**Background**

Gardeners who raise seedlings outdoors lose them to late frost, heavy rain and pests. They need a cold frame: a light, floorless box with a clear, sloping lid that is set over part of a bed. It stays out all year in sheltered gardens, and is often moved. It is a low to middle-priced product, so cost matters in every part. We plan for 60,000 a year.

**Goals**

- Cover at least 0.5 m² of soil, with clear height for plants of 250 mm at the front wall and 350 mm at the rear wall.
- Let at least 70% of the daylight through the glazing, and lose less heat than a single pane.
- Open with one hand while the other holds a watering can: at most 10 N at the lid's front edge.
- Hold the lid at two settings, with a clear opening at the front of at least 100 mm for airing and at least 350 mm for hot days.
- Let the lid be raised by hand to at least 60 degrees without coming off.

**Constraints**

- Shut, with everything that sticks out, it fits a space 1.2 m wide and 0.7 m deep.
- Mass at most 3 kg, with whatever anchors it.
- The lid falls toward the front by at least 1 in 8, so that rain runs off.
- A gust of 10 m/s must not tear the propped lid loose or shift the frame on firm soil.
- Frame and glazing see −15 to 50 °C, and are put together at about 15 °C. The glazing must not bulge or drop out.
- It is sold flat. The buyer builds it with hand tools and needs no special skill.
- Materials withstand sun, rain and damp soil.
- Processes and suppliers are open.

**Design reasoning**

**What the wind and the sun ask for**

A 10 m/s gust has a pressure of 0.5 × 1.2 × 10² = 60 Pa. On a lid of about 0.6 m² that is 36 N, or 11 N·m about a hinge at the rear. A light lid gives back only about 2 N·m by its weight. Whatever props the lid must therefore also hold it down.

Heat sets the second load case. Polycarbonate grows by about 70 millionths per kelvin and aluminium by 23. From 15 to 50 °C the difference is 35 × 47 millionths, or 1.6 mm per metre. Every sheet needs that much room.

**Glazing that one hand can lift**

The five panels add up to 1.6 m². In 3 mm glass, at 7.5 kg/m², they would weigh 12 kg against a limit of 3 kg. I take twin-wall polycarbonate, 3.8 mm thick, at 0.5 kg/m²: 0.8 kg in all. The air between its skins insulates. The flutes run upright in the walls and down the slope in the lid, so condensate drains.

**A frame of thin channels**

The sheet is too limp to stand alone, and its open flutes need covering. Edging it takes about 12 m of frame. Softwood strips of 20 × 20 mm would weigh about 2.1 kg, which with glazing and fittings passes 3 kg, and they need paint. Extruded 6063 aluminium channels, mostly with 0.85 mm walls, come to 1.3 kg.

The footprint is 1000 × 600 mm. The lid slopes at 9.3 degrees.

The front wall, rear wall and lid are framed panels. Their channels have barbs 3.3 mm apart before the sheet spreads them, so they grip the skins and each panel holds together in the box. The side sheets slide into plain slots 4.3 mm wide, and travel loose.

**Corners that cannot part**

Screwed angle brackets are the obvious corner, but a 0.85 mm wall holds less than one turn of a 2.9 mm tapping screw, whose pitch is 1.1 mm. Instead, each long wall ends in a 3.7 mm bead, and each side wall in a socket with a 2.2 mm mouth that slides down over it. A screw port beside the bead takes a long screw from each end. These hold a black polypropylene foot below and a cap above, and the socket is shut in between.

The feet snap over ribs on the bottom rails. The caps stand over ribs on the top rails, with 0.7 mm or more of room for the sheets to grow. Feet and caps are symmetric about the corner's diagonal, so one shape of each fits all four corners.

**Tying front to rear**

The side sheets are loose, so the side rails must tie the long walls together. Below, a screw comes up through each foot into a 1.5 mm web. Above, a screw threaded in the cap passes through a 3.3 mm hole in the side rail's ledge. It stops the rail lengthwise but lets it rise.

**A hinge that also keeps the rain out**

Separate hinges would leave a gap along the rear wall and again need screws in thin walls. I extrude a 6.5 mm bead on the rear top rail and a socket on the lid's rear rail. The socket's mouth is 5.2 mm across, so the lid cannot lift off; it slides on from the left. A snap-in plug at the left and a screw at the right keep it centred. At 70 degrees a heel on the socket lands on the bead's neck.

**Two stays that push and pull**

A loose prop only pushes, and the gust would blow the lid open. Each side therefore gets a notched steel stay, 12 × 1.5 mm, pivoted 262 mm from the hinge. It hooks over a catch pin on the side wall, 175 mm from the hinge. The notches, 105 and 181 mm from the pivot, hold the lid at 12 and 40 degrees.

At the low notch the stays act 120 mm from the hinge. The gust's net 9 N·m pulls each with about 37 N; the lid's weight presses each with only 9 N.

That pull runs through catch, side top rail and tie screw into the rear cap, while the lid pushes the hinge rail rearward against the same cap's skirt. The skirt is therefore 2.7 mm thick at the roof and tapers to 1 mm at its edge.

**Making it at 60,000 a year**

- Profiles are extruded, sawn, drilled in a jig and anodised. Sliding pairs have 0.3 mm of play a side.
- Front, rear and lid sheets are bought cut to size. Side sheets are routed in nested pairs from extruded lengths, with a UV layer on both faces so that one shape serves left and right.
- Feet, caps and the plug are injection moulded, the caps in polypropylene with 30% coupled glass fibre. A window under each of a foot's two hooks lets the mould form the barb without a slide.
- Stays are blanked from strip. Pivot rivets and catch pins are cold headed, with hollow tails that roll over behind the rail. Pegs are bent from 4 mm wire. All are zinc plated.
- Stainless tapping screws and wave washers are bought.

**From the box to the bed**

The factory stakes the catches and the stays' pivots into their rails, then presses the rails onto the front, rear and lid sheets. Four screws close the lid's frame, and the plug goes in.

The buyer sets out the feet, snaps in the side bottom rails and screws them from below, then pushes in the long walls. The socket uprights slide down over the beads, and the side sheets into them. Side top rails and caps follow, with their screws. The frame is then tipped to screw the feet to the uprights, and pegged. Last, the half-open lid slides on and the stop screw goes in.

**Check against the brief**

One need is missed: nothing but its weight holds the shut lid in a gust. The latch that I ask for below is not yet drawn in the model that follows, and holds up its release.

- Soil covered: met, about 0.56 m² inside the walls and feet, against 0.5.
- Clear height: met, about 295 mm in front and 390 mm behind, against 250 and 350.
- Light and heat loss: to be tested. I expect about 80% of the light.
- Lifting force: under 4 N for a lid of about 0.8 kg, within the 10 N; whether the same hand also frees the shut lid's latch is to be tested. Hooking the stays onto their catches takes the other hand too; whether that will do beside a watering can is still to be asked.
- Settings: met, with clear openings of about 120 and 400 mm, against 100 and 350.
- Opening by hand: met, 70 degrees against 60.
- Space: met, 1005 × 608 mm over catch heads and lid, within 1200 × 700.
- Mass: met, 2.3 kg against 3: 1.3 aluminium, 0.8 sheet, 0.2 steel and plastic.
- Fall: met, 1 in 6 against 1 in 8.
- Gust: missed for the shut lid, which only its weight holds; to be tested for the propped lid and the frame. I estimate 30 MPa at the root of the rear caps' skirts. Plain polypropylene bears 33 MPa: too little margin, and less still in the heat. The caps are therefore moulded in polypropylene with 30% coupled glass fibre, which bears about 70 MPa. A sharp corner beside the tie screw's head could pass the 33 MPa, so the roof is rounded into the rim there by 1.5 mm, and the rim takes in the whole boss. The material costs more, and the tie screws' grip in it has to be tested. The pegs reach about 140 mm into the soil, and their hold depends on it; the pull on each has to be worked out.
- Temperature: the room to grow is not yet shown. The tightest place, the rear end of the side walls, has about 2.1 mm per metre against 1.6; over 0.37 m that leaves under 0.2 mm for tolerances, which have to be added up. At −15 °C the sheets shrink by 1.4 mm per metre and sit over 5 mm deep, so none drops out. Whether the gripped sheets slide past their barbs without bulging is to be tested.
- Flat pack and hand tools: met. Whether a buyer without special skill manages the build is to be tested, as is whether the frame stands frequent moves.
- Sun, rain and damp soil: to be tested. The sheets have a UV layer, the profiles are anodised and the screws are stainless; the zinc on the pegs will wear first, so they need a thicker coat or stainless wire.
- Cost: not costed; parts and tools have to be priced before release.

The first two of these weak spots must be mended; the others are open too:

- The shut lid lies on by its weight alone, which balances only about 11 Pa of suction (2 N·m against the 11 N·m of 60 Pa). In a storm it wants a weight on top. A gust could still fling the lid at someone, so the front wall must get a latch that holds the lid's edge against at least 30 N, twice what the 10 m/s gust pulls there (9 N·m over 0.6 m is 15 N), and that the lifting hand can release with at most 10 N; it adds a part and its cost. How to fix it has to be worked out first: the front top rail's 0.85 mm wall is too thin for a screw, and lies too close to the sheet for a pin's tail to be rolled over behind it. Then come the latch's shape and spring, which must meet both forces.
- Past the high notch the lid must be held by hand. The 70 degree stop bears only about 10 to 15 N at the lid's edge. The gust's 15 N can break it, so it must be made stronger.
- The frame bears no leaning, and snow must be brushed off. What load it bears has to be worked out, and whether brushing is acceptable has to be asked.
- The lower edge of a cap's skirt is thin and can be prised outward; it needs a rib.
- The top tie screws stand out a few millimetres under their ledges, so they have flat ends; covers for them are not yet drawn.
- The lid's two side rails look alike, and the assembler has to check which is which; one needs a mark.

design.py (build123d, millimetres) builds the pieces and their assembly, and ends with product, the parts list, where each made piece names the folder of its shop programs. Its other words: bodies: what moves as one, the first standing still; joins: how the copies of a body hold; joints: a tree, each at 0 in the pose drawn; after: joints that move first; holds_by: the pair that keeps a setting, or hand, or load; stops: copies that meet at the end of a range; order: each copy with the way it comes from, and how far; show: about six seconds of the product at work; beside: lies by the product; yearly: how many are made in a year; spec: the ratings, loads, sizes and flows of such a product; turn: leaves its place by turning.

FILE: design.py
"""Garden cold frame: twin-wall panels in aluminium profiles, with a hinged lid on two stays."""
from math import acos, asin, atan2, cos, degrees, hypot, radians, tan

from build123d import *


WIDTH, DEPTH, SLOPE = 1000, 600, 9.3
INSET = 5                                   # from the outer corner to the middle of a wall
WALL_X, WALL_Y = WIDTH / 2 - INSET, DEPTH / 2 - INSET
BASE, FRONT_TOP = 6.5, 293.5                # lower and upper ends of the uprights
REAR_TOP = 384
RISE, RUN = tan(radians(SLOPE)), cos(radians(SLOPE))

# Twin-wall sheet
SHEET, PITCH = 3.8, 5.7
SKIN = 0.16                                 # skins and ribs of a sheet of 0.5 kg/m2
LONG_FLUTES, SIDE_FLUTES, LID_FLUTES = 171, 102, 172
ROOM = 1                                    # for a sheet to grow: in the lid's slots, and under the caps

# Glazing channels: barbed on the lid and the long walls, which come framed; plain on the side walls, whose sheets slide in
RAIL_W, RAIL_H, UPRIGHT_H, HINGE_H = 6, 13, 15, 11.5
T = 0.85                                    # wall
PINCH, ENTRY = 3.3, 4.8                     # between the free barbs, and at the flared mouth
LEAN, LAND, BARB, FLARE = 4, 3.2, 0.25, 1.3         # from a leg's tip: it leans in, lies on the sheet, bites it, and flares at 30 degrees
DENT, DENT_W = 0.1, 0.6                     # the barb presses this into the skin, and the leg springs by the rest
EDGE_R, TIP_R, ROOT_R = 0.8, 0.4, 0.3
LATCH_TOP, LATCH_H, LATCH_OUT = 9.5, 1, 1.5         # rib that the feet's hooks and the caps' rims hold
DRAIN_D, DRAIN_PITCH = 2.5, 300
END_GAP = 0.5                               # between a rail's end and the upright

# Side top rails
FIN, FIN_T, BEVEL, SEAT_GAP = 11, 1.2, 2, 1
LEDGE_AT, LEDGE_OUT = 4.7, 6.5              # ledge that lies under the caps' rims and takes the tie screws
FIN_CUT = 14                                # the rear end leans away from the lid's corner screw
WEB_DROP = RAIL_W / 2 + SEAT_GAP + FIN      # from the middle of the lid to their web

# Ties: a screw at each end of the four side rails holds the front wall to the rear wall; measured from the outer corner
TOP_TIE, TIE_IN = 30, 11.5                  # down through a boss of the cap, and on through the ledge
TIE_BOSS_D, TIE_PILOT = 6, 2.2
TIE_LEN, TIE_PITCH, TIE_END_D = 16, 1.1, 2  # tapping screw ISO 7049 ST2.9 x 16 with a flat end
BOTTOM_TIE, TIE_WEB = 26, 1.5               # up through the foot, into the bottom rail's thicker web
SHELF_AT, SHELF_OUT = 4.5, 0.75             # two ribs in that rail carry the sheet above the screws' tips

# Bead and socket of the corners and of the hinge
PLAY, NECK = 0.3, 1.2
BEAD_R = RAIL_W / 2 - T - PLAY
BEAD_REACH = 4.5                            # from the upright's web to the middle of its bead
MOUTH = NECK + 1
PORT_AT, PORT_D, PORT_SLIT = 11, 2.3, 1.3   # screw port for cap and foot, from the outer corner
PORT_R = PORT_D / 2 + T
SCREW_D, SCREW_LEN, SCREW_HOLE = 2.9, 13, 3.3       # tapping screw 2.9 x 13
HINGE_Z, HINGE_R, HINGE_SLIT = 398.5, 3.25, 2.8     # the bead is an open curl
HOOD_T, HEEL, HEEL_T = 1.3, 9, 1.2          # wall of the lid's socket, and the heel that stops it
HINGE_CUT = 13                              # the hinge rail's right end leans out, so that the bead reaches the stop screw
SOCKET_R = HINGE_R + PLAY
HOOD_R = SOCKET_R + HOOD_T
HOOD_BACK = HOOD_R - T                      # from the hinge to the channel of the lid's rear rail
OPEN = 70

FRONT_LEN, REAR_LEN = FRONT_TOP - BASE, REAR_TOP - BASE
FRONT_WEB, REAR_WEB = FRONT_TOP - ROOM + T, REAR_TOP - ROOM + T         # the long top rails, pressed home on their sheets
LONG_LEN = 2 * (WALL_X - BEAD_REACH - UPRIGHT_H - END_GAP)
SOCKET_BACK = BEAD_R + PLAY                 # from the middle of a corner to the side upright's web
SIDE_LEN = round(2 * (WALL_Y - SOCKET_BACK - RAIL_H - END_GAP))
SIDE_TOP_FROM = -SIDE_LEN / RUN / 2
SIDE_TOP_TO = -SIDE_TOP_FROM - RAIL_H * (RISE + tan(radians(FIN_CUT)))

# Lid; lengths run down the slope from the hinge
LIP, NOSE_R, OVERHANG = 8.5, 3, 0.5
LID_LEN, LID_HALF, LID_SIDE_H = 607, WALL_X + RAIL_W / 2 + OVERHANG, 15
LID_FRONT_LEN, HOOD_LEN = 2 * (LID_HALF + OVERHANG), 2 * (LID_HALF - OVERHANG)
LID_SIDE_FROM, LID_SIDE_TO = HOOD_BACK + RAIL_H, LID_LEN - RAIL_H        # the side rails butt on the long rails' lips
LID_SIDE_LEN = LID_SIDE_TO - LID_SIDE_FROM
LID_SHEET_FROM, LID_SHEET_LEN = HOOD_R + ROOM, 598
LID_SCREW_LEN = 6.5                         # tapping screw 2.9 x 6.5
TONGUE = 8                                  # the long rails reach under the side rails and are screwed to them
PIVOT_WALL, ROOF = 1.2, 4                   # web of the side rails, and their top, which clears the screws' tips
PAD_FROM, PAD_TO, PAD_T = 2.6, 7, 1.7       # their lower leg is thicker where the screws hold, and stops the sheet there
CORNER_X = LID_HALF - (PAD_FROM + PAD_TO) / 2
CORNER_SCREWS = (LID_SIDE_FROM + TONGUE / 2, LID_SIDE_TO - TONGUE / 2)
REST_AT, REST_R = 6, 0.6                    # rib that the shut lid rests on
END_PLAY = 1                                # from the bead's left end to the plug
PLUG_HEAD, PLUG_D = 1.5, 2 * SOCKET_R - PLAY
PLUG_LEN = (HOOD_LEN - LONG_LEN) / 2 - END_PLAY
PLUG_LEAD, PLUG_ROOT, PLUG_SLOT = 0.6, 1.5, 3.3             # the plug is a fork
NUB_D, NUB_H, NUB_RAMP = 3, 0.7, 30         # on one prong; it snaps into a hole of the socket
HOOD_FLAT, HOOD_ANGLE = 5, 20               # flat along the socket's top, leaning to the rear: the seat of the stop screw
HOOD_HOLE, HOLE_AT = 3.2, 16                # one at each end of the flat, for the nub and for the stop screw
STOP_X = HOOD_LEN / 2 - HOLE_AT
STOP_HEAD_D, STOP_HEAD_H = 12, 1.6          # wafer head
STOP_D, STOP_PITCH, STOP_LEN = 4.2, 1.4, 8  # tapping thread ST4.2

# Stays
STAY_LEN, STAY_W, STAY_T, STAY_R = 195, 12, 1.5, 2
PIVOT, PIVOT_RISE = 262, (ROOF - RAIL_W / 2) / 2            # in the middle of the side rail's web
CATCH, CATCH_DROP = 175, 11                 # the catch lies under the folded stay
NOTCHES, THROAT, SEAT_D, LEAD_IN = (105, 181), 4.4, 5.4, 1.5
NOTCH_OFF = 1.5                             # off the stay's middle, for a stronger back
PIN_D, EYE_D, HEAD_D, HEAD_H = 4, 4.2, 8, 1.2
SEAT_PLAY = (SEAT_D - PIN_D) / 2
WASHER_D, WASHER_BORE, WAVE_T = 9, 4.3, 0.5                 # DIN 137 wave washer M4
SHOULDER, CATCH_LEN = STAY_T + WAVE_T + 0.2, 3.5            # of pivot and catch
TAIL_D, TAIL_BORE, TAIL_PLAY = 3, 2.1, 0.1                  # their semi-tubular tails
SET_D, SET_H = 4.5, 0.5                                     # the rim that a tail is rolled into

# Feet and caps, measured from the outer corner
DRAFT, SHUT_OFF, FIT = 1, 3, 0.15
INNER = INSET + RAIL_W / 2 + FIT            # the gusset's face, which guides the profiles
PORT_ROOM = PORT_AT + PORT_R + 0.5
FOOT_LEN, FOOT_H, FOOT_WALL, SOLE, CORNER_R = 65, 14.5, 2, 2.5, 1.5
GUSSET, GUSSET_R, TAB, TAB_IN, TAB_R = 87, 2.5, 88, 4.5, 2.5
RIB, BLEND = 1.5, 0.5
BEARERS, BEARER_T = (19, 61), 1.2                           # ribs under the profiles
BARB_H, HOOK_FACE, LATCH_PLAY = 3, INNER + LATCH_OUT, 0.5
FOOT_HOOK_AT, FOOT_HOOK_W, FOOT_HOOK_T = 44.5, 22, 1.8
FOOT_REACH = BASE - SOLE + LATCH_TOP + LATCH_PLAY           # from the root of a hook to its barb
SLIT = 2.5
WELL_D, WELL_H = 6.4, 4                                     # for the screws' heads, under the foot
CAP_LEN, CAP_H, CAP_T = 32, 12, 2
SKIRT_T, SKIRT_DRAFT, SKIRT_R = 2.7, 7, 1.5                 # the skirt holds the hinge rail in: thick at the roof, and rounded into it
CAP_FIT = HINGE_R + 0.1                     # half of the gap in a cap, which passes over the hinge's bead
CAP_ROOF, RIM_H = 19.5, 8.5
PEG_AT, BOSS_D, BOSS_H = 34, 8, 9
PEG_D, PEG_LEN, PEG_HOOK, PEG_R = 4, 160, 26, 6


# ---- sections: the web's outer face lies on the x axis and the legs point to +y

def corners(sketch, *points):
    return [sketch.vertices().sort_by_distance((*p, 0))[0] for p in points]


def lip(depth):
    """The inner face of a leg's end. It is drawn free, with the barb in the sheet that spreads it."""
    barb = depth - FLARE - BARB
    return [(ENTRY / 2, depth), (PINCH / 2, depth - FLARE), (PINCH / 2, barb), (SHEET / 2, barb), (SHEET / 2, depth - LAND)]


def leg(depth=RAIL_H):
    out, waist = RAIL_W / 2, SHEET / 2 + T
    return [(out, 0), (out, depth - LEAN), (waist, depth - LAND), (waist, depth - FLARE), (out, depth - FLARE / 2), (out, depth),
            *lip(depth), (out - T, depth - LEAN), (out - T, T)]


def plain_leg():
    out = RAIL_W / 2
    return [(out, 0), (out, RAIL_H), (out - T, RAIL_H), (out - T, T)]


def opposite(points):
    return [(-x, y) for x, y in reversed(points)]


def channel(half, edges=(-1, 1)):
    """Glazing channel for 3.8 to 4 mm twin-wall sheet, as extruded; edges: the sides on which the web's corner is round."""
    with BuildSketch() as s:
        Polygon(*half, *opposite(half), align=None)
        fillet(s.vertices().group_by(Axis.Y)[-1], ROOT_R)
        fillet(s.vertices().group_by(Axis.Y)[1], ROOT_R)
        if edges:
            fillet(corners(s, *[(side * RAIL_W / 2, 0) for side in edges]), EDGE_R)
    return s.sketch


def tongued_channel(side):
    """Channel of the lid's long rails. The leg on that side runs on as a tongue, under the ends of the side rails."""
    out, end = RAIL_W / 2, RAIL_H + TONGUE
    half = [(out + T, 0), (out + T, end), (out, end), (out, RAIL_H), *lip(RAIL_H), (out, RAIL_H - LAND), (out, T)]
    outline = [*half, *opposite(leg())]
    with BuildSketch() as s:
        Polygon(*(outline if side > 0 else opposite(outline)), align=None)
        fillet(corners(s, (side * out, end), (side * (out + T), end), (side * out, T), (-side * out, RAIL_H), (-side * ENTRY / 2, RAIL_H)), ROOT_R)
    return s.sketch


def ledge(side, start, reach):
    """A square rib on the outside of a leg."""
    with BuildSketch() as s:
        with Locations((side * (RAIL_W + reach - T / 2) / 2, start + LATCH_H / 2)):
            Rectangle(reach + T / 2, LATCH_H)
        fillet(s.vertices().group_by(Axis.X)[-1 if side > 0 else 0], ROOT_R)
    return s.sketch


def latch_section(half):
    with BuildSketch() as s:
        add(channel(half))
        add(ledge(1, LATCH_TOP - LATCH_H, LATCH_OUT))
    return s.sketch


def side_bottom_section():
    """The tie screws hold in the web, and the sheet stands on the shelves above them."""
    face = RAIL_W / 2 - T
    shelf = [(face, SHELF_AT), (face - SHELF_OUT, SHELF_AT), (face - SHELF_OUT, SHELF_AT - T), (face, SHELF_AT - T)]
    with BuildSketch() as s:
        add(latch_section([*plain_leg()[:-1], *shelf, (face, TIE_WEB)]))
        fillet(corners(s, *shelf[1:], *opposite(shelf[1:])), ROOT_R)
    return s.sketch


def hinge_section():
    """The bead stands on a neck above the rear wall; the lid turns on it."""
    reach = HINGE_Z - REAR_WEB
    with BuildSketch() as s:
        add(latch_section(leg(HINGE_H)))
        Rectangle(NECK, reach, align=(Align.CENTER, Align.MAX))
        fillet(corners(s, (-NECK / 2, 0), (NECK / 2, 0)), EDGE_R)
        with Locations((0, -reach)):
            Circle(HINGE_R)
            Circle(HINGE_R - T, mode=Mode.SUBTRACT)
            Rectangle(HINGE_SLIT, HINGE_R, align=(Align.CENTER, Align.MAX), mode=Mode.SUBTRACT)
        fillet(s.vertices().group_by(Axis.Y)[0], TIP_R)
    return s.sketch


def side_top_section(side):
    """The fin carries the stay's catch; its bevel guides the stay past, and so centres the lid."""
    out, back = RAIL_W / 2, RAIL_W / 2 - FIN_T
    fin = [(out, 0), (out, BEVEL - FIN), (out - BEVEL, -FIN), (back - BEVEL, T - FIN), (back, BEVEL + T / 2 - FIN), (back, 0)]
    fin = [(side * x, y) for x, y in fin]
    with BuildSketch() as s:
        add(channel(plain_leg(), edges=(-side,)))
        add(ledge(-side, LEDGE_AT, LEDGE_OUT))
        Polygon(*fin, align=None)
        fillet(corners(s, *fin[1:]), TIP_R)
    return s.sketch


def bead_section():
    """Edge of a long wall; the side wall's socket slides down over its bead. The port lets the wall in one way round only."""
    port = (PORT_AT - INSET, PORT_AT - INSET - BEAD_REACH)
    with BuildSketch() as s:
        add(channel(leg(UPRIGHT_H)))
        Rectangle(NECK, BEAD_REACH, align=(Align.CENTER, Align.MAX))
        fillet(corners(s, (-NECK / 2, 0), (NECK / 2, 0)), TIP_R)
        with Locations((0, -BEAD_REACH)):
            Circle(BEAD_R)
        with Locations(port):
            Rectangle(port[0] - RAIL_W / 2, NECK, align=(Align.MAX, Align.CENTER))
            Circle(PORT_R)
            Circle(PORT_D / 2, mode=Mode.SUBTRACT)
            Rectangle(PORT_R, PORT_SLIT, align=(Align.MIN, Align.CENTER), mode=Mode.SUBTRACT)
        fillet(s.vertices().group_by(Axis.X)[-1], ROOT_R)
    return s.sketch


def socket_section():
    """Edge of a side wall; the mouth of its socket is narrower than the bead."""
    with BuildSketch() as s:
        add(channel(plain_leg(), edges=()))
        with Locations((0, -SOCKET_BACK)):
            Rectangle(RAIL_W, SOCKET_BACK, align=(Align.CENTER, Align.MIN))
            Circle(RAIL_W / 2)
            Circle(BEAD_R + PLAY, mode=Mode.SUBTRACT)
            Rectangle(RAIL_W, MOUTH, align=(Align.MIN, Align.CENTER), mode=Mode.SUBTRACT)
        fillet(corners(s, *[(RAIL_W / 2, -SOCKET_BACK + y) for y in (-MOUTH / 2, MOUTH / 2)]), TIP_R)
    return s.sketch


def lid_front_section():
    """The lip hangs over the front wall as a drip edge and a grip; the rib behind it lands on the two front caps."""
    top = RAIL_W / 2
    rest = (HINGE_Z - FRONT_TOP - CAP_T - REST_R) / RUN - (LID_LEN - REST_AT) * RISE
    with BuildSketch() as s:
        add(tongued_channel(-1))
        with Locations((-top, 0)):
            Rectangle(LIP, T, align=(Align.MAX, Align.MIN))
        with Locations((-rest, REST_AT)):
            Rectangle(rest - top, 2 * REST_R, align=(Align.MIN, Align.CENTER))
            Circle(REST_R)
        with Locations((top - NOSE_R, NOSE_R)):             # the rounded nose
            Rectangle(NOSE_R, NOSE_R, align=(Align.MIN, Align.MAX), mode=Mode.SUBTRACT)
            with BuildSketch(mode=Mode.PRIVATE) as nose:
                Circle(NOSE_R)
                Circle(NOSE_R - T, mode=Mode.SUBTRACT)
                Rectangle(NOSE_R, NOSE_R, align=(Align.MIN, Align.MAX), mode=Mode.INTERSECT)
            add(nose.sketch)
        fillet(corners(s, (-top - LIP, 0), (-top - LIP, T), (-top - T, T)), TIP_R)
    return s.sketch


def lid_side_section(side):
    """The web carries the stay's rivet; the corner screws hold in a pad on the lower leg, which lies on that side."""
    floor, pad = RAIL_W / 2 - T, RAIL_W / 2 - PAD_T
    step = [(floor, PAD_TO), (pad, PAD_TO), (pad, PAD_FROM), (floor, PAD_FROM)]
    lower = [*leg(LID_SIDE_H)[:-1], *step, (floor, PIVOT_WALL)]
    upper = [(ROOF, 0), (ROOF, LID_SIDE_H), *lip(LID_SIDE_H)[:-2], (ROOF - T, LID_SIDE_H - FLARE - T), (ROOF - T, PIVOT_WALL)]
    outline = [*lower, *opposite(upper)]
    with BuildSketch() as s:
        Polygon(*(outline if side > 0 else opposite(outline)), align=None)
        fillet(s.vertices().group_by(Axis.Y)[-1] + s.vertices().group_by(Axis.Y)[1], ROOT_R)
        fillet(corners(s, *[(side * x, y) for x, y in step]), ROOT_R)
        fillet(s.vertices().group_by(Axis.Y)[0], EDGE_R)
    return s.sketch


def lid_rear_section():
    """The socket's mouth is the room that the hinge rail's neck sweeps; the heel at its rear edge lands flat on the neck."""
    reach, stop = Vector(2 * HEEL, 0), SLOPE - OPEN
    flat = [(HOOD_R - T, HOOD_R / 2), (HOOD_FLAT / 2, HOOD_R)]
    with BuildSketch() as s:
        add(tongued_channel(1))
        with Locations((T / 2, 0)):
            Rectangle(RAIL_W + T, HOOD_BACK, align=(Align.CENTER, Align.MAX))
        with Locations((0, -HOOD_BACK)):
            Circle(HOOD_R)
            Polygon(*flat, *opposite(flat), rotation=90 + HOOD_ANGLE, align=None)
            Rectangle(HEEL, NECK / 2 + HEEL_T, rotation=stop, align=(Align.MIN, Align.MAX))
            Circle(SOCKET_R, mode=Mode.SUBTRACT)
            for angle, width in ((SLOPE, NECK + 2 * PLAY), (stop, NECK)):
                Rectangle(reach.X, width, rotation=angle, align=(Align.MIN, Align.CENTER), mode=Mode.SUBTRACT)
            Polygon((0, 0), *[reach.rotate(Axis.Z, a) for a in (stop, SLOPE)], align=None, mode=Mode.SUBTRACT)
        fillet(s.vertices().group_by(Axis.Y)[0] + s.vertices().sort_by(Axis.Y)[1:2] + s.vertices().group_by(Axis.X)[-1], ROOT_R)
    return s.sketch


# ---- rails and uprights: extruded along z, about their middle

def profile(section, length, holes=()):
    """holes: (point, direction, diameter, depth)."""
    with BuildPart() as p:
        with BuildSketch():
            add(section)
        extrude(amount=length / 2, both=True)
        for point, way, d, depth in holes:
            with BuildSketch(Plane(point, z_dir=way)):
                Circle(d / 2)
            extrude(amount=depth, mode=Mode.SUBTRACT)
    return p.part


def drains(count, point=(0, 0), way=(0, 1, 0), wall=T):
    return [((*point, (i - (count - 1) / 2) * DRAIN_PITCH), way, DRAIN_D, wall + T) for i in range(count)]


def side_top_holes(side):
    """One for the catch, and a plumb one for each tie screw, on which the rail is free to rise as the sheet grows."""
    along = WALL_Y / RUN + WEB_DROP * RISE - CATCH
    tie, above = (DEPTH / 2 - TOP_TIE) / RUN, LEDGE_AT - LATCH_H / 2
    return [((side * RAIL_W / 2, CATCH_DROP - WEB_DROP, along), (-side, 0, 0), TAIL_D + TAIL_PLAY, 2 * FIN_T),
            *[((side * (INSET - TIE_IN), above, z - above * RISE), (0, RUN, -RUN * RISE), SCREW_HOLE, 3 * LATCH_H) for z in (-tie, tie)]]


def tongue_holes(side):
    return [((side * (RAIL_W / 2 + T), RAIL_H + TONGUE / 2, z), (-side, 0, 0), SCREW_HOLE, 2 * T) for z in (-CORNER_X, CORNER_X)]


def lid_side_holes(side):
    middle = LID_SIDE_FROM + LID_SIDE_LEN / 2
    return [((-side * PIVOT_RISE, 0, middle - PIVOT), (0, 1, 0), TAIL_D + TAIL_PLAY, 2 * PIVOT_WALL),
            *[((side * RAIL_W / 2, LID_HALF - CORNER_X, middle - s), (-side, 0, 0), PORT_D, PAD_T + T) for s in CORNER_SCREWS]]


def hood_holes():
    way = Vector(1, 0).rotate(Axis.Z, HOOD_ANGLE)
    return [(tuple(Vector(0, -HOOD_BACK, z) - way * HOOD_R), tuple(way), HOOD_HOLE, 2 * HOOD_T) for z in (-STOP_X, STOP_X)]


LID_FRONT_HOLES = tongue_holes(-1) + drains(3, (-RAIL_W / 2 - T, REST_AT / 2), (1, 0, 0))
LID_REAR_HOLES = tongue_holes(1) + hood_holes()
SIDE_BOTTOM_HOLES = drains(2, wall=TIE_WEB) + [((0, 0, s * (DEPTH / 2 - BOTTOM_TIE)), (0, 1, 0), PORT_D, TIE_WEB + T) for s in (-1, 1)]


def make_long_bottom_rail():
    return profile(latch_section(leg()), LONG_LEN, drains(3))


def make_side_bottom_rail():
    return profile(side_bottom_section(), SIDE_LEN, SIDE_BOTTOM_HOLES)


def make_front_top_rail():
    return profile(latch_section(leg()), LONG_LEN)


def make_hinge_rail():
    with BuildPart() as p:
        add(profile(hinge_section(), WIDTH))
        split(bisect_by=Plane.XY.offset(-LONG_LEN / 2), keep=Keep.TOP)
        split(bisect_by=Plane((0, 0, LONG_LEN / 2), z_dir=(0, tan(radians(HINGE_CUT)), 1)), keep=Keep.BOTTOM)
    return p.part


def side_top_rail(side):
    """side: 1 for the right wall, -1 for the left. The front end is sawn plumb."""
    with BuildPart() as p:
        add(profile(side_top_section(side), DEPTH, side_top_holes(side)))
        split(bisect_by=Plane((0, 0, SIDE_TOP_FROM), z_dir=(0, RISE, 1)), keep=Keep.TOP)
        split(bisect_by=Plane((0, 0, SIDE_TOP_TO), z_dir=(0, -tan(radians(FIN_CUT)), 1)), keep=Keep.BOTTOM)
    return p.part


def make_left_top_rail():
    return side_top_rail(-1)


def make_right_top_rail():
    return side_top_rail(1)


def make_front_bead_upright():
    return profile(bead_section(), FRONT_LEN)


def make_rear_bead_upright():
    return profile(bead_section(), REAR_LEN)


def make_front_socket_upright():
    return profile(socket_section(), FRONT_LEN)


def make_rear_socket_upright():
    return profile(socket_section(), REAR_LEN)


def make_lid_front_rail():
    return profile(lid_front_section(), LID_FRONT_LEN, LID_FRONT_HOLES)


def make_lid_rear_rail():
    return profile(lid_rear_section(), HOOD_LEN, LID_REAR_HOLES)

def make_left_lid_side_rail():
    return profile(lid_side_section(-1), LID_SIDE_LEN, lid_side_holes(-1))


def make_right_lid_side_rail():
    return profile(lid_side_section(1), LID_SIDE_LEN, lid_side_holes(1))


# ---- sheets: the oblong ones are bought cut to size, the sloping ones are cut from stock lengths; the flutes run along z

SHEET_BASE, SIDE_BASE = BASE + T, BASE + SHELF_AT
SIDE_MID = HINGE_Z - WALL_Y * RISE - WEB_DROP / RUN   # side top rail's web, at y = 0
SIDE_SHEET_Y = WALL_Y - SOCKET_BACK - T - (SIDE_FLUTES * PITCH + SKIN) / 2      # home in the rear upright; it grows toward the front
SIDE_SHEET_H = SIDE_MID + SIDE_SHEET_Y * RISE - SIDE_BASE - T / RUN             # at its middle

def sheet_section(flutes):
    with BuildSketch() as s:
        Rectangle(flutes * PITCH + SKIN, SHEET)
        with GridLocations(PITCH, 0, flutes, 1):
            Rectangle(PITCH - SKIN, SHEET - 2 * SKIN, mode=Mode.SUBTRACT)
    return s.sketch


def twin_wall(flutes, length, opening, bottom, top):
    """Bought plain, and drawn as it sits in its rails, whose lips end at x = +-opening, z = bottom and z = top."""
    with BuildPart() as p:
        with BuildSketch():
            add(sheet_section(flutes))
        extrude(amount=length)
        with BuildSketch(Plane.XZ.offset(SHEET / 2), Plane.XZ.offset(-SHEET / 2)):
            for point, angle in (((0, top), 0), ((-opening, 0), 90), ((0, bottom), 180), ((opening, 0), 270)):
                with Locations(Location(point, angle) * Pos(Y=FLARE + BARB)):
                    Rectangle(2 * WIDTH, DENT_W, align=(Align.CENTER, Align.MAX))
        extrude(amount=DENT, both=True, mode=Mode.SUBTRACT)
    return p.part


def long_sheet(web, depth):
    height = web - SHEET_BASE
    return twin_wall(LONG_FLUTES, height - T, LONG_LEN / 2 + END_GAP, RAIL_H - T, height - depth)


def make_front_sheet():
    return long_sheet(FRONT_WEB, RAIL_H)


def make_rear_sheet():
    return long_sheet(REAR_WEB, HINGE_H)


def make_side_sheet():
    with BuildPart() as p:
        with BuildSketch():
            add(sheet_section(SIDE_FLUTES))
        extrude(amount=REAR_TOP)
        split(bisect_by=Plane((0, 0, SIDE_SHEET_H), z_dir=(-RISE, 0, 1)), keep=Keep.BOTTOM)
    return p.part


def make_lid_sheet():
    return twin_wall(LID_FLUTES, LID_SHEET_LEN, LID_HALF - LID_SIDE_H, LID_SIDE_FROM - LID_SHEET_FROM, LID_SIDE_TO - LID_SHEET_FROM)


# ---- mouldings: feet and caps are symmetric about the corner's diagonal, so one shape fits all four

DIAGONAL = Plane((0, 0, 0), z_dir=(1, -1, 0))
UPRIGHT = (Align.CENTER, Align.CENTER, Align.MIN)
FOOT_HOLES = [(PORT_AT, PORT_AT), (BOTTOM_TIE, INSET), (INSET, BOTTOM_TIE)]
CAP_TIES = [(TOP_TIE, TIE_IN), (TIE_IN, TOP_TIE)]           # as in the foot, only the one on the side wall takes a screw


def both_legs(*half):
    return [*half, *[(y, x) for x, y in reversed(half)]]


def foot_hook():
    """Snap hook that stands on the sole and catches a bottom rail's rib."""
    root, nose, top = HOOK_FACE + FOOT_REACH * tan(radians(SHUT_OFF)), INNER + PLAY, FOOT_REACH + BARB_H
    with BuildPart() as p:
        with BuildSketch(Plane.YZ) as arm:
            Polygon((root, 0), (root + FOOT_HOOK_T + 1, 0), (root + FOOT_HOOK_T, 1), (HOOK_FACE + FOOT_HOOK_T - 0.3, top), (HOOK_FACE + 0.2, top),
                    (nose + 0.1, FOOT_REACH + 0.8), (nose, FOOT_REACH), (HOOK_FACE, FOOT_REACH), align=None)
            fillet(corners(arm, (root + FOOT_HOOK_T, 1)), 2 * BLEND)
        extrude(amount=FOOT_HOOK_W / 2, both=True)
        draft(p.faces().filter_by(Axis.X), Plane.XY, DRAFT)
    return Pos(FOOT_HOOK_AT, 0, SOLE) * p.part


def foot_window():
    """The opening below a barb, through which the mould reaches it. It is also the drain."""
    with BuildPart() as p:
        with BuildSketch(Plane.XY.offset(SOLE + FOOT_REACH)):
            with Locations((FOOT_HOOK_AT, HOOK_FACE)):
                Rectangle(FOOT_HOOK_W + 1, 2 * LATCH_OUT, align=(Align.CENTER, Align.MAX))
        extrude(amount=-SOLE - FOOT_REACH, taper=-SHUT_OFF)
    return p.part


def foot_wells():
    with BuildPart() as p:
        with Locations(FOOT_HOLES):
            Cone(WELL_D / 2, WELL_D / 2 - 0.2, WELL_H, align=UPRIGHT)
    return p.part


def make_foot():
    floor, middle = Plane.XY.offset(SOLE), FOOT_WALL / 2
    with BuildPart() as p:
        with BuildSketch() as walls:
            Polygon((0, 0), (FOOT_LEN, 0), (FOOT_LEN, FOOT_WALL), (FOOT_WALL, FOOT_WALL), (FOOT_WALL, FOOT_LEN), (0, FOOT_LEN), align=None)
            fillet(corners(walls, (0, 0)), CORNER_R)
        extrude(amount=FOOT_H, taper=DRAFT)
        with BuildSketch() as sole:                         # it ends in two tabs
            Polygon((middle, middle), *both_legs((FOOT_LEN - middle, middle), (FOOT_LEN - middle, TAB_IN), (TAB, TAB_IN)), align=None)
            fillet(corners(sole, (TAB, TAB_IN), (TAB_IN, TAB)), TAB_R)
        extrude(amount=SOLE, taper=DRAFT)
        with BuildSketch(floor) as gusset:
            Polygon((PORT_ROOM, PORT_ROOM), *both_legs((PORT_ROOM, INNER), (GUSSET - INNER, INNER)), align=None)
            fillet(corners(gusset, *both_legs((GUSSET, INNER))), GUSSET_R)
        extrude(amount=FOOT_H - SOLE, taper=DRAFT)
        with BuildSketch(Plane.XY.offset(FOOT_H)):
            add(gusset.sketch_local)
            offset(amount=-RIB)
        extrude(amount=SOLE - FOOT_H, taper=DRAFT, mode=Mode.SUBTRACT)
        with Locations((PEG_AT, PEG_AT)):                   # boss for the peg
            Cone(BOSS_D / 2, BOSS_D / 2 - 0.2, BOSS_H, align=UPRIGHT)
        fillet(p.faces().sort_by_distance((PEG_AT, PEG_AT / 2, SOLE))[0].edges(), BLEND)
        with Locations((PORT_AT, PORT_AT)):                 # boss for the screw, under the upright's port
            Cone(WELL_D / 2 + RIB + 0.2, WELL_D / 2 + RIB, BASE, align=UPRIGHT)
        with BuildSketch(floor):
            with Locations([(x, INSET) for x in BEARERS]):
                Rectangle(BEARER_T, RAIL_W + FOOT_WALL)
            with Locations((BOTTOM_TIE, INSET)):            # pad that the tie screw draws the rail onto
                Rectangle(WELL_D + 2 * RIB, RAIL_W + FOOT_WALL)
            with Locations((INSET, INSET)):
                Rectangle(BEARER_T, 2 * RAIL_W - middle, rotation=-45)
        bearers = extrude(amount=BASE - SOLE, taper=DRAFT)
        with BuildSketch(Plane.XY.offset(FOOT_H)):          # the hook stands free in a gap of the gusset
            with Locations((FOOT_HOOK_AT, HOOK_FACE)):
                Rectangle(FOOT_HOOK_W + 2 * SLIT, 2 * FOOT_WALL)
        gap = extrude(amount=SOLE - FOOT_H, taper=DRAFT, mode=Mode.SUBTRACT)
        mirror([gap, add(foot_window(), mode=Mode.SUBTRACT)], DIAGONAL, mode=Mode.SUBTRACT)
        mirror([add(foot_hook()), bearers], DIAGONAL)
        add(foot_wells(), mode=Mode.SUBTRACT)
        with Locations(FOOT_HOLES):
            Hole(SCREW_HOLE / 2)
        with Locations((PEG_AT, PEG_AT)):
            Cone(PEG_D / 2 + PLAY, PEG_D / 2 + PLAY + 0.2, BOSS_H, align=UPRIGHT, mode=Mode.SUBTRACT)
    return p.part


def cap_blend():
    """Rounds the roof into the rim, beside the tie screw's head. Its ends lie just inside both."""
    with BuildPart() as p:
        Box(SKIRT_R + BLEND, SKIRT_R + BLEND, CAP_T, align=(Align.MAX, Align.MIN, Align.MIN))
        Cone(SKIRT_R, SKIRT_R + 0.1, CAP_T, align=UPRIGHT, mode=Mode.SUBTRACT)
    return Pos(CAP_ROOF + SKIRT_R - 0.05, INSET + CAP_FIT - SKIRT_R + 0.05, -CAP_T) * p.part


def make_cap():
    """Drawn roof down: z = 0 lies on the uprights. The inner rim stands over the ribs of both top rails and holds them down."""
    outside, outer, inner = Plane.XY.offset(-CAP_T), INSET - CAP_FIT, INSET + CAP_FIT
    # The rim takes in the whole tie bosses, so that they leave no sharp corner in its outline
    arm = [(CAP_LEN + RIB, inner), (CAP_LEN + RIB, inner + 3 * RIB)]
    edge, taper = outer - SKIRT_T, tan(radians(SKIRT_DRAFT))
    with BuildPart() as p:
        with BuildSketch(outside) as gusset:                # the rim
            Polygon((PORT_ROOM, PORT_ROOM), *both_legs((PORT_ROOM, inner), *arm), align=None)
        extrude(amount=CAP_T + RIM_H, taper=DRAFT / 2)
        with BuildSketch(Plane.XY.offset(RIM_H)):
            add(gusset.sketch_local)
            offset(amount=-RIB)
        extrude(amount=-RIM_H, taper=DRAFT, mode=Mode.SUBTRACT)
        with BuildSketch(outside):                          # bosses in which the tie screws cut their thread
            with Locations(CAP_TIES):
                Circle(TIE_BOSS_D / 2)
        extrude(amount=CAP_T + RIM_H, taper=DRAFT / 2)
        for lean in ((RISE, 0, 1), (0, RISE, 1)):           # its edge has the slope of the side rails
            split(bisect_by=Plane((CAP_ROOF, CAP_ROOF, RIM_H), z_dir=lean), keep=Keep.BOTTOM)
        with BuildSketch(outside):                          # the skirt
            Polygon((edge, edge), (CAP_LEN, edge), (CAP_LEN, outer), (outer, outer), (outer, CAP_LEN), (edge, CAP_LEN), align=None)
        extrude(amount=CAP_H, taper=DRAFT)
        for lean in ((1, 0, -taper), (0, 1, -taper)):
            split(bisect_by=Plane((edge, edge, -CAP_T), z_dir=lean), keep=Keep.TOP)
        fillet(p.edges().sort_by_distance((edge, edge, 0))[0], CORNER_R)
        with BuildSketch(outside) as roof:                  # the roof is open over the rails
            Polygon((outer - BLEND, outer - BLEND), *both_legs((CAP_ROOF + 2 * SKIRT_R, outer - BLEND), (CAP_ROOF + 2 * SKIRT_R, outer),
                                                               (CAP_ROOF, outer),
                                                               (CAP_ROOF, CAP_ROOF - INSET)), align=None)
            fillet(corners(roof, *both_legs((CAP_ROOF, outer))), SKIRT_R)
        extrude(amount=CAP_T, taper=DRAFT)
        mirror([add(cap_blend())], DIAGONAL)
        with Locations((PORT_AT, PORT_AT)):
            Hole(SCREW_HOLE / 2)
        with BuildSketch(outside):
            with Locations(CAP_TIES):
                Circle(TIE_PILOT / 2)
        extrude(amount=CAP_T + RIM_H, taper=-DRAFT / 2, mode=Mode.SUBTRACT)
    return p.part


def make_hinge_plug():
    """Along x, with the face that seats on the socket's end at x = 0. The nub points to +y."""
    r, top, ramp = PLUG_D / 2, SOCKET_R + NUB_H, HOLE_AT - NUB_D / 6
    with BuildPart() as p:
        with BuildSketch(Plane.XZ.offset(-HOOD_R)):
            with Locations((HOLE_AT, 0)):
                Circle(NUB_D / 2)
        extrude(amount=HOOD_R)
        with BuildSketch():                                 # the nub's top follows the socket's bore, and has a lead-in
            Polygon((0, 0), (ramp + top / tan(radians(NUB_RAMP)), 0), (ramp, top), (0, top), align=None)
        revolve(axis=Axis.X, mode=Mode.INTERSECT)
        with BuildSketch():
            Polygon((-PLUG_HEAD, 0), (PLUG_LEN, 0), (PLUG_LEN - 0.1, r - PLUG_LEAD / 2), (PLUG_LEN - PLUG_LEAD, r),
                    (0, r), (0, HOOD_R), (0.3 - PLUG_HEAD, HOOD_R), align=None)
        revolve(axis=Axis.X)
        with BuildSketch():
            with Locations((PLUG_ROOT + PLUG_LEN / 2, 0)):
                RectangleRounded(PLUG_LEN, PLUG_SLOT, 1)
        mirror(extrude(amount=HOOD_R, taper=-DRAFT, mode=Mode.SUBTRACT), Plane.XY, mode=Mode.SUBTRACT)
    return p.part


# ---- stay, pins, peg and bought parts

def stay_outline():
    """The pivot is at the origin. Both notches end in a seat that is wider than their throat, so a load draws the catch in."""
    with BuildSketch() as s:
        Circle(STAY_W / 2)
        Rectangle(STAY_LEN - STAY_W / 2, STAY_W, align=(Align.MIN, Align.CENTER))
        fillet(s.vertices().group_by(Axis.X)[-1], STAY_R)
        with Locations([(x, -NOTCH_OFF) for x in NOTCHES]):
            Circle(SEAT_D / 2, mode=Mode.SUBTRACT)
            Rectangle(THROAT, STAY_W, align=(Align.CENTER, Align.MAX), mode=Mode.SUBTRACT)
        fillet(corners(s, *[(x + dx, -STAY_W / 2) for x in NOTCHES for dx in (-THROAT / 2, THROAT / 2)]), LEAD_IN)
    return s.sketch


def make_stay():
    with BuildPart() as p:
        with BuildSketch():
            add(stay_outline())
            Circle(EYE_D / 2, mode=Mode.SUBTRACT)
        extrude(amount=STAY_T)
    return p.part


def pin_body(shoulder):
    """Half section of head and shoulder; the shoulder seats at z = 0."""
    top = shoulder + HEAD_H
    return [(TAIL_D / 2, 0), (PIN_D / 2, 0), (PIN_D / 2, shoulder), (HEAD_D / 2, shoulder),
            (HEAD_D / 2, top - HEAD_H / 2), (PIN_D / 2, top), (0, top)]


def turned(*outline):
    with BuildPart() as p:
        with BuildSketch(Plane.XZ):
            Polygon(*outline, align=None)
        revolve(axis=Axis.Z)
    return p.part


def staked_pin(shoulder, wall):
    """The tail is hollow to the middle of the wall. It rolls over at a third of the force that would upset the shoulder."""
    end, bore = -wall - SET_H, TAIL_BORE / 2
    with BuildPart() as p:
        add(turned((0, -wall / 2), (bore, -wall / 2), (bore, end), (SET_D / 2, end), (SET_D / 2, -wall), (TAIL_D / 2, -wall), *pin_body(shoulder)))
        fillet(p.edges().group_by(Axis.Z)[0].sort_by(SortBy.RADIUS)[0], SET_H)
    return p.part


def make_pivot_rivet():
    """Its shoulder sets the squeeze of the wave washer. Staked in the bare rail, which is slid over the anvil."""
    return staked_pin(SHOULDER, PIVOT_WALL)


def make_catch_pin():
    """Staked behind the fin, which is open to the anvil from both sides."""
    return staked_pin(CATCH_LEN, FIN_T)


def make_peg():
    """The hook lies along +x, with its underside on z = 0."""
    top = PEG_D / 2
    with BuildPart() as p:
        with BuildLine(Plane.XZ):
            FilletPolyline((0, top - PEG_LEN), (0, top), (PEG_HOOK, top), radius=PEG_R)
        with BuildSketch(Plane.XY.offset(top - PEG_LEN)):
            Circle(PEG_D / 2)
        sweep()
        chamfer(p.faces().sort_by(Axis.Z)[0].edges() + p.faces().sort_by(Axis.X)[-1].edges(), 1)
    return p.part


def make_wave_washer():
    # Drawn flat; it stands 1 high when free and is squeezed to 0.7
    with BuildPart() as p:
        Cylinder(WASHER_D / 2, WAVE_T, align=UPRIGHT)
        Hole(WASHER_BORE / 2)
    return p.part


def tapping_screw(length, end_d=0.6):
    # Pan head; drawn without its thread and cross recess
    r = SCREW_D / 2
    return turned((0, -length), (end_d / 2, -length), (r, 2.3 - length), (r, 0), (2.75, 0), (2.75, 1.4), (1.8, 2.4), (0, 2.4))


def make_corner_screw():
    return tapping_screw(SCREW_LEN)


def make_lid_screw():
    return tapping_screw(LID_SCREW_LEN)


def make_top_tie_screw():
    """It stands out under the ledge, within reach of a hand, and so is blunt."""
    return tapping_screw(TIE_LEN, TIE_END_D)


def make_stop_screw():
    """Its shank stands across the lid's socket, before the bead's right end."""
    r, rim = STOP_D / 2, STOP_HEAD_D / 2
    with BuildPart() as p:
        add(turned((0, -STOP_LEN), (r - 1, -STOP_LEN), (r, 2 - STOP_LEN), (r, 0), (rim, 0),
                   (rim, STOP_HEAD_H / 2), (rim - 1.5, STOP_HEAD_H), (0, STOP_HEAD_H)))
        with BuildSketch(Plane.XY.offset(STOP_HEAD_H)):     # cross recess
            Rectangle(1.5 * r, 1)
            Rectangle(1, 1.5 * r)
        extrude(amount=-STOP_HEAD_H, mode=Mode.SUBTRACT)
    return p.part


# ---- places

X, Y, Z = Vector(1, 0, 0), Vector(0, 1, 0), Vector(0, 0, 1)
LID = Location((0, WALL_Y, HINGE_Z), (SLOPE, 0, 0))
HOOD = LID * Rot(X=-HOOD_ANGLE)
SIDE_TOP = Location((0, 0, SIDE_MID), (SLOPE, 0, 0))
CORNERS = [(-1, -1), (1, -1), (1, 1), (-1, 1)]              # front left, front right, rear right, rear left


def at(point, x, y):
    """Places a piece at a point, with its own x and y along the given directions."""
    return Plane(point, x_dir=x, z_dir=x.cross(y)).location


def corner(i, z=0):
    return Location((CORNERS[i][0] * WIDTH / 2, CORNERS[i][1] * DEPTH / 2, z), (0, 0, 90 * i))


def on_pivot(side, out):
    return LID * at((side * (LID_HALF + out), -PIVOT, PIVOT_RISE), Y, side * Z)


def setting(along):
    """The angles of lid and stay at which the catch lies in the notch so far along the stay."""
    arm, reach = hypot(CATCH, CATCH_DROP), hypot(along, NOTCH_OFF)
    lid = acos((PIVOT ** 2 + arm ** 2 - reach ** 2) / (2 * PIVOT * arm)) - atan2(CATCH_DROP, CATCH) - atan2(PIVOT_RISE, PIVOT)
    stay = acos((PIVOT ** 2 + reach ** 2 - arm ** 2) / (2 * PIVOT * reach)) + atan2(PIVOT_RISE, PIVOT) - atan2(NOTCH_OFF - SEAT_PLAY, along)
    return round(degrees(lid), 2), round(degrees(stay), 2)


if __name__ == "__main__":
    long_rail, side_rail = make_long_bottom_rail(), make_side_bottom_rail()
    short_bead, tall_bead = make_front_bead_upright(), make_rear_bead_upright()
    short_socket, tall_socket = make_front_socket_upright(), make_rear_socket_upright()
    side_sheet, foot, cap, peg = make_side_sheet(), make_foot(), make_cap(), make_peg()
    stay, pivot, catch, wave = make_stay(), make_pivot_rivet(), make_catch_pin(), make_wave_washer()
    corner_screw, lid_screw, tie_screw = make_corner_screw(), make_lid_screw(), make_top_tie_screw()
    sides, low, high = (-1, 1), (BASE + FRONT_TOP) / 2, (BASE + REAR_TOP) / 2
    tops, lid_middle = (FRONT_TOP, FRONT_TOP, REAR_TOP, REAR_TOP), -LID_SIDE_FROM - LID_SIDE_LEN / 2
    assembly = Compound(children=[
        *[corner(i) * foot for i in range(4)],  # Foot
        *[corner(i, top) * Rot(180, 0, -90) * cap for i, top in enumerate(tops)],  # Cap
        *[corner(i, WELL_H) * Pos(PORT_AT, PORT_AT) * Rot(X=180) * corner_screw for i in range(4)],  # Foot screw
        *[corner(i, top + CAP_T) * Pos(PORT_AT, PORT_AT) * corner_screw for i, top in enumerate(tops)],  # Cap screw
        *[Pos(x * WALL_X, y * (DEPTH / 2 - BOTTOM_TIE), WELL_H) * Rot(X=180) * lid_screw for x, y in CORNERS],  # Bottom tie screw
        *[Pos(x * (WIDTH / 2 - TIE_IN), y * (DEPTH / 2 - TOP_TIE), top + CAP_T) * tie_screw for (x, y), top in zip(CORNERS, tops)],  # Top tie screw
        Pos(0, -WALL_Y, SHEET_BASE) * make_front_sheet(),  # Front sheet-1
        Pos(0, WALL_Y, SHEET_BASE) * make_rear_sheet(),  # Rear sheet-1
        *[at((s * WALL_X, SIDE_SHEET_Y, SIDE_BASE), Y, -X) * side_sheet for s in sides],  # Side sheet
        *[at((0, s * WALL_Y, BASE), -s * Y, Z) * long_rail for s in sides],  # Long bottom rail
        *[at((s * WALL_X, 0, BASE), -s * X, Z) * side_rail for s in sides],  # Side bottom rail
        at((0, -WALL_Y, FRONT_WEB), Y, -Z) * make_front_top_rail(),  # Front top rail-1
        at((0, WALL_Y, REAR_WEB), -Y, -Z) * make_hinge_rail(),  # Hinge rail-1
        SIDE_TOP * at((-WALL_X, 0, 0), X, -Z) * make_left_top_rail(),  # Left top rail-1
        SIDE_TOP * at((WALL_X, 0, 0), X, -Z) * make_right_top_rail(),  # Right top rail-1
        *[at((s * (WALL_X - BEAD_REACH), -WALL_Y, low), Y, -s * X) * short_bead for s in sides],  # Front bead upright
        *[at((s * (WALL_X - BEAD_REACH), WALL_Y, high), -Y, -s * X) * tall_bead for s in sides],  # Rear bead upright
        *[at((s * WALL_X, SOCKET_BACK - WALL_Y, low), -s * X, Y) * short_socket for s in sides],  # Front socket upright
        *[at((s * WALL_X, WALL_Y - SOCKET_BACK, high), -s * X, -Y) * tall_socket for s in sides],  # Rear socket upright
        LID * at((0, -LID_SHEET_FROM, 0), X, Z) * make_lid_sheet(),  # Lid sheet-1
        LID * at((0, -LID_LEN, 0), Z, Y) * make_lid_front_rail(),  # Lid front rail-1
        LID * at((0, -HOOD_BACK, 0), -Z, -Y) * make_lid_rear_rail(),  # Lid rear rail-1
        LID * at((-LID_HALF, lid_middle, 0), Z, X) * make_left_lid_side_rail(),  # Left lid side rail-1
        LID * at((LID_HALF, lid_middle, 0), -Z, -X) * make_right_lid_side_rail(),  # Right lid side rail-1

        *[LID * at((s * CORNER_X, -along, -RAIL_W / 2 - T), X, -Y) * lid_screw for along in CORNER_SCREWS for s in sides],  # Lid screw
        HOOD * Pos(STOP_X, 0, HOOD_R) * make_stop_screw(),  # Stop screw-1
        HOOD * at((-HOOD_LEN / 2, 0, 0), X, Z) * make_hinge_plug(),  # Hinge plug-1
        *[LID * at((s * (LID_HALF + STAY_T / 2) - STAY_T / 2, -PIVOT, PIVOT_RISE), Y, Z) * stay for s in sides],  # Stay
        *[on_pivot(s, STAY_T) * wave for s in sides],  # Wave washer
        *[on_pivot(s, 0) * pivot for s in sides],  # Pivot rivet
        *[LID * at((s * (WALL_X + RAIL_W / 2), -CATCH, -CATCH_DROP), Y, s * Z) * catch for s in sides],  # Catch pin
        *[at(((i - 1) * (PEG_LEN + 10), PEG_AT - DEPTH / 2, PEG_D / 2), Y, Z) * peg for i in range(4)],  # Peg
    ])


def made(folder, material, finish, **more):
    return {"folder": folder, "material": material, "finish": finish, **more}

def panel(name, sheet, parts=None):
    """Steps that press a panel's four profiles onto its sheet; parts lists them, if fasteners go in too."""
    return {"group": name, "steps": [{"put": [sheet]}, *[{"put": [c], "from": way, "travel": 30} for c, way in parts or EDGES[sheet]]]}


def copies(name, count=4):
    return [f"{name}-{i + 1}" for i in range(count)]


PROFILES = ["Long bottom rail", "Side bottom rail", "Front top rail", "Hinge rail", "Left top rail", "Right top rail",
            "Front bead upright", "Rear bead upright", "Front socket upright", "Rear socket upright",
            "Lid front rail", "Lid rear rail", "Left lid side rail", "Right lid side rail"]
SHEETS = {"Front sheet": ("975 x 285", 139), "Rear sheet": ("975 x 376", 183), "Lid sheet": ("981 x 598", 293)}      # cut size and grams
UP, DOWN, LEFT, RIGHT = [0, 0, 1], [0, 0, -1], [-1, 0, 0], [1, 0, 0]
UPHILL = [0, RUN, RUN * RISE]
DOWNHILL, UNDER_LID, OFF_HOOD = [-v for v in UPHILL], [0, UPHILL[2], -UPHILL[1]], list(Z.rotate(Axis.X, SLOPE - HOOD_ANGLE))
HINGE = {"at": [0, WALL_Y, HINGE_Z], "axis": LEFT}
STAY_AXIS = {way[0]: {"at": list(on_pivot(way[0], 0).position), "axis": LEFT} for way in (LEFT, RIGHT)}
EDGES = {
    "Front sheet-1": [("Long bottom rail-1", DOWN), ("Front top rail-1", UP), ("Front bead upright-1", LEFT), ("Front bead upright-2", RIGHT)],
    "Rear sheet-1": [("Long bottom rail-2", DOWN), ("Hinge rail-1", UP), ("Rear bead upright-1", LEFT), ("Rear bead upright-2", RIGHT)],
    "Lid sheet-1": [("@left pivot", LEFT), ("@right pivot", RIGHT), ("Lid front rail-1", DOWNHILL), ("Lid rear rail-1", UPHILL)]}
RAIL_OF = {"@left pivot": "Left lid side rail-1", "@right pivot": "Right lid side rail-1"}
HANDS = [(1, "left", LEFT), (2, "right", RIGHT)]
LOW, HIGH = [setting(n) for n in NOTCHES]
# Swung the other way round, the stay's back meets the catch
BACKWARD = round(HIGH[1] + degrees(asin(((STAY_W + PIN_D) / 2 + NOTCH_OFF - SEAT_PLAY) / NOTCHES[1])) - 360, 1)


def pose(lid, stay, seconds):
    return {"move": {"lid": lid, "left stay": stay, "right stay": stay}, "seconds": seconds}


product = {
    "name": "Garden cold frame",
    "yearly": 60000,
    "pieces": {
        **{n: made(n.lower().replace(" ", "_"), "aluminium 6063-T6", "anodised aluminium") for n in PROFILES},
        **{n: {"bought": f"UV-coated twin-wall polycarbonate glazing {SHEET} mm, cut to {size}", "material": "PC", "finish": "clear", "grams": grams}
           for n, (size, grams) in SHEETS.items()},
        "Side sheet": made("side_sheet", "PC", "clear"),
        "Foot": made("foot", "PP", "black plastic"),
        "Cap": made("cap", "PP GF30", "black plastic"),
        "Hinge plug": made("hinge_plug", "PP", "black plastic"),
        "Stay": made("stay", "steel DC01", "zinc steel"),
        "Pivot rivet": made("pivot_rivet", "cold-heading steel C10C", "zinc steel", set=True),
        "Catch pin": made("catch_pin", "cold-heading steel C10C", "zinc steel", set=True),
        "Peg": made("peg", "mild steel S235", "zinc steel"),
        **{n: {"bought": size, "material": "stainless steel 304", "finish": "stainless steel"} for n, size in (
            ("Foot screw", "TAPPING 2.9x13"), ("Cap screw", "TAPPING 2.9x13"), ("Lid screw", "TAPPING 2.9x6.5"), ("Bottom tie screw", "TAPPING 2.9x6.5"))},
        "Top tie screw": {"bought": "pan-head tapping screw 2.9 x 16, flat end (ISO 7049 form F)", "material": "stainless steel 304", "finish": "stainless steel",
                          "threads": [{"male": True, "d": SCREW_D, "pitch": -TIE_PITCH, "from": [0, 0, 0], "to": [0, 0, -TIE_LEN]}]},
        "Stop screw": {"bought": "wafer-head tapping screw 4.2 x 8, head 12", "material": "stainless steel 304", "finish": "stainless steel",
                       "threads": [{"male": True, "d": STOP_D, "pitch": -STOP_PITCH, "from": [0, 0, 0], "to": [0, 0, -STOP_LEN]}]},
        "Wave washer": {"bought": "DIN137 M4", "material": "stainless spring steel 301", "finish": "stainless steel"}},
    "bodies": {
        "frame": ["Foot-1"],
        "lid": ["Lid sheet-1", *[RAIL_OF.get(c, c) for c, _ in EDGES["Lid sheet-1"]], "Hinge plug-1", "Stop screw-1",
                *copies("Lid screw"), *copies("Pivot rivet", 2), *copies("Wave washer", 2)],
        "left stay": ["Stay-1"], "right stay": ["Stay-2"]},
    "joins": [
        *[[RAIL_OF.get(c, c), sheet, "press"] for sheet, edges in EDGES.items() for c, _ in edges],
        *[[f"Foot-{i}", f"Long bottom rail-{k}", "snap"] for i, k in ((1, 1), (2, 1), (3, 2), (4, 2))],
        *[[f"Foot-{i}", f"Side bottom rail-{k}", "snap"] for i, k in ((1, 1), (2, 2), (3, 2), (4, 1))],
        ["Hinge plug-1", "Lid rear rail-1", "snap"],
        ["Catch pin-1", "Left top rail-1", "stake"], ["Catch pin-2", "Right top rail-1", "stake"],
        ["Pivot rivet-1", "Left lid side rail-1", "stake"], ["Pivot rivet-2", "Right lid side rail-1", "stake"]],
    "joints": [
        # Let go, the lid falls back; at LOW and HIGH the stays' notches hold it on the catch pins
        {"name": "lid", "type": "hinge", "on": "frame", "moves": "lid", **HINGE, "range": [0, OPEN], "holds_by": "hand"},
        # This is a stay's swing with the lid at the high notch; with the lid above 45 degrees it turns all round
        *[{"name": f"{hand} stay", "type": "hinge", "on": "lid", "moves": f"{hand} stay", **STAY_AXIS[way[0]],
           "range": [BACKWARD, HIGH[1]], "after": {"lid": HIGH[0]}, "holds_by": [f"Wave washer-{i}", f"Stay-{i}"]} for i, hand, way in HANDS]],
    "stops": [
        {"joint": "lid", "at": 0, "between": ["Lid front rail-1", "Cap-1"]},        # it rests on both front caps
        {"joint": "lid", "at": OPEN, "between": ["Lid rear rail-1", "Hinge rail-1"]},
        *[{"joint": f"{hand} stay", "at": end, "between": [f"Stay-{i}", f"Catch pin-{i}"]} for i, hand, _ in HANDS for end in (BACKWARD, HIGH[1])]],
    "order": [
        *[{"group": f"{hand} catch", "steps": [{"put": [f"{hand.title()} top rail-1"]}, {"put": [f"Catch pin-{i}"], "from": way, "travel": 15}]}
          for i, hand, way in HANDS],
        # Washer and stay are threaded on the rivet, and go to the rail with it
        *[{"group": f"{hand} pivot", "steps": [{"put": [RAIL_OF[f"@{hand} pivot"]]}, *[
            {"put": [f"{n}-{i}"], "from": way, "travel": 15} for n in ("Stay", "Wave washer", "Pivot rivet")]]}
          for i, hand, way in HANDS],
        panel("front wall", "Front sheet-1"),
        panel("rear wall", "Rear sheet-1"),
        panel("lid", "Lid sheet-1", [*EDGES["Lid sheet-1"], *[(c, UNDER_LID) for c in copies("Lid screw")], ("Hinge plug-1", LEFT)]),
        {"put": copies("Foot")},
        {"put": copies("Side bottom rail", 2), "from": UP, "travel": 40},
        {"put": copies("Bottom tie screw"), "from": DOWN, "travel": 30},
        {"put": ["@front wall"], "from": UP, "travel": 40},
        {"put": ["@rear wall"], "from": UP, "travel": 40},
        *[{"put": copies(n, 2), "from": UP, "travel": REAR_TOP + 10} for n in ("Front socket upright", "Rear socket upright", "Side sheet")],
        *[{"put": [f"@{hand} catch"], "from": UP, "travel": 40} for _, hand, _ in HANDS],
        {"put": copies("Cap"), "from": UP, "travel": 40},
        {"put": copies("Cap screw"), "from": UP, "travel": 40},
        {"put": copies("Top tie screw"), "from": UP, "travel": 40},
        {"put": copies("Foot screw"), "from": DOWN, "travel": 30},
        {"put": copies("Peg"), "from": UP, "travel": REAR_TOP + 10},
        # The lid slides on half open, and is lowered
        {"put": ["@lid"], "turn": {**HINGE, "angle": 30}, "from": LEFT, "travel": WIDTH + 10},
        {"put": ["Stop screw-1"], "from": OFF_HOOD, "travel": 15}],
    "show": [
        pose(LOW[0], 0, 0.7), pose(*LOW, 0.5), pose(*LOW, 0.6), pose(LOW[0], 10, 0.3),
        pose(HIGH[0], 10, 0.9), pose(*HIGH, 0.5), pose(*HIGH, 0.9), pose(HIGH[0], 0, 0.5), pose(0, 0, 1.1)],
    "beside": copies("Peg"),    # laid loose inside; on a bed they go through the feet's bosses into the soil
    "spec": {"size": [WIDTH, DEPTH, 400], "grams": 2340, "use": "outdoor"},
}
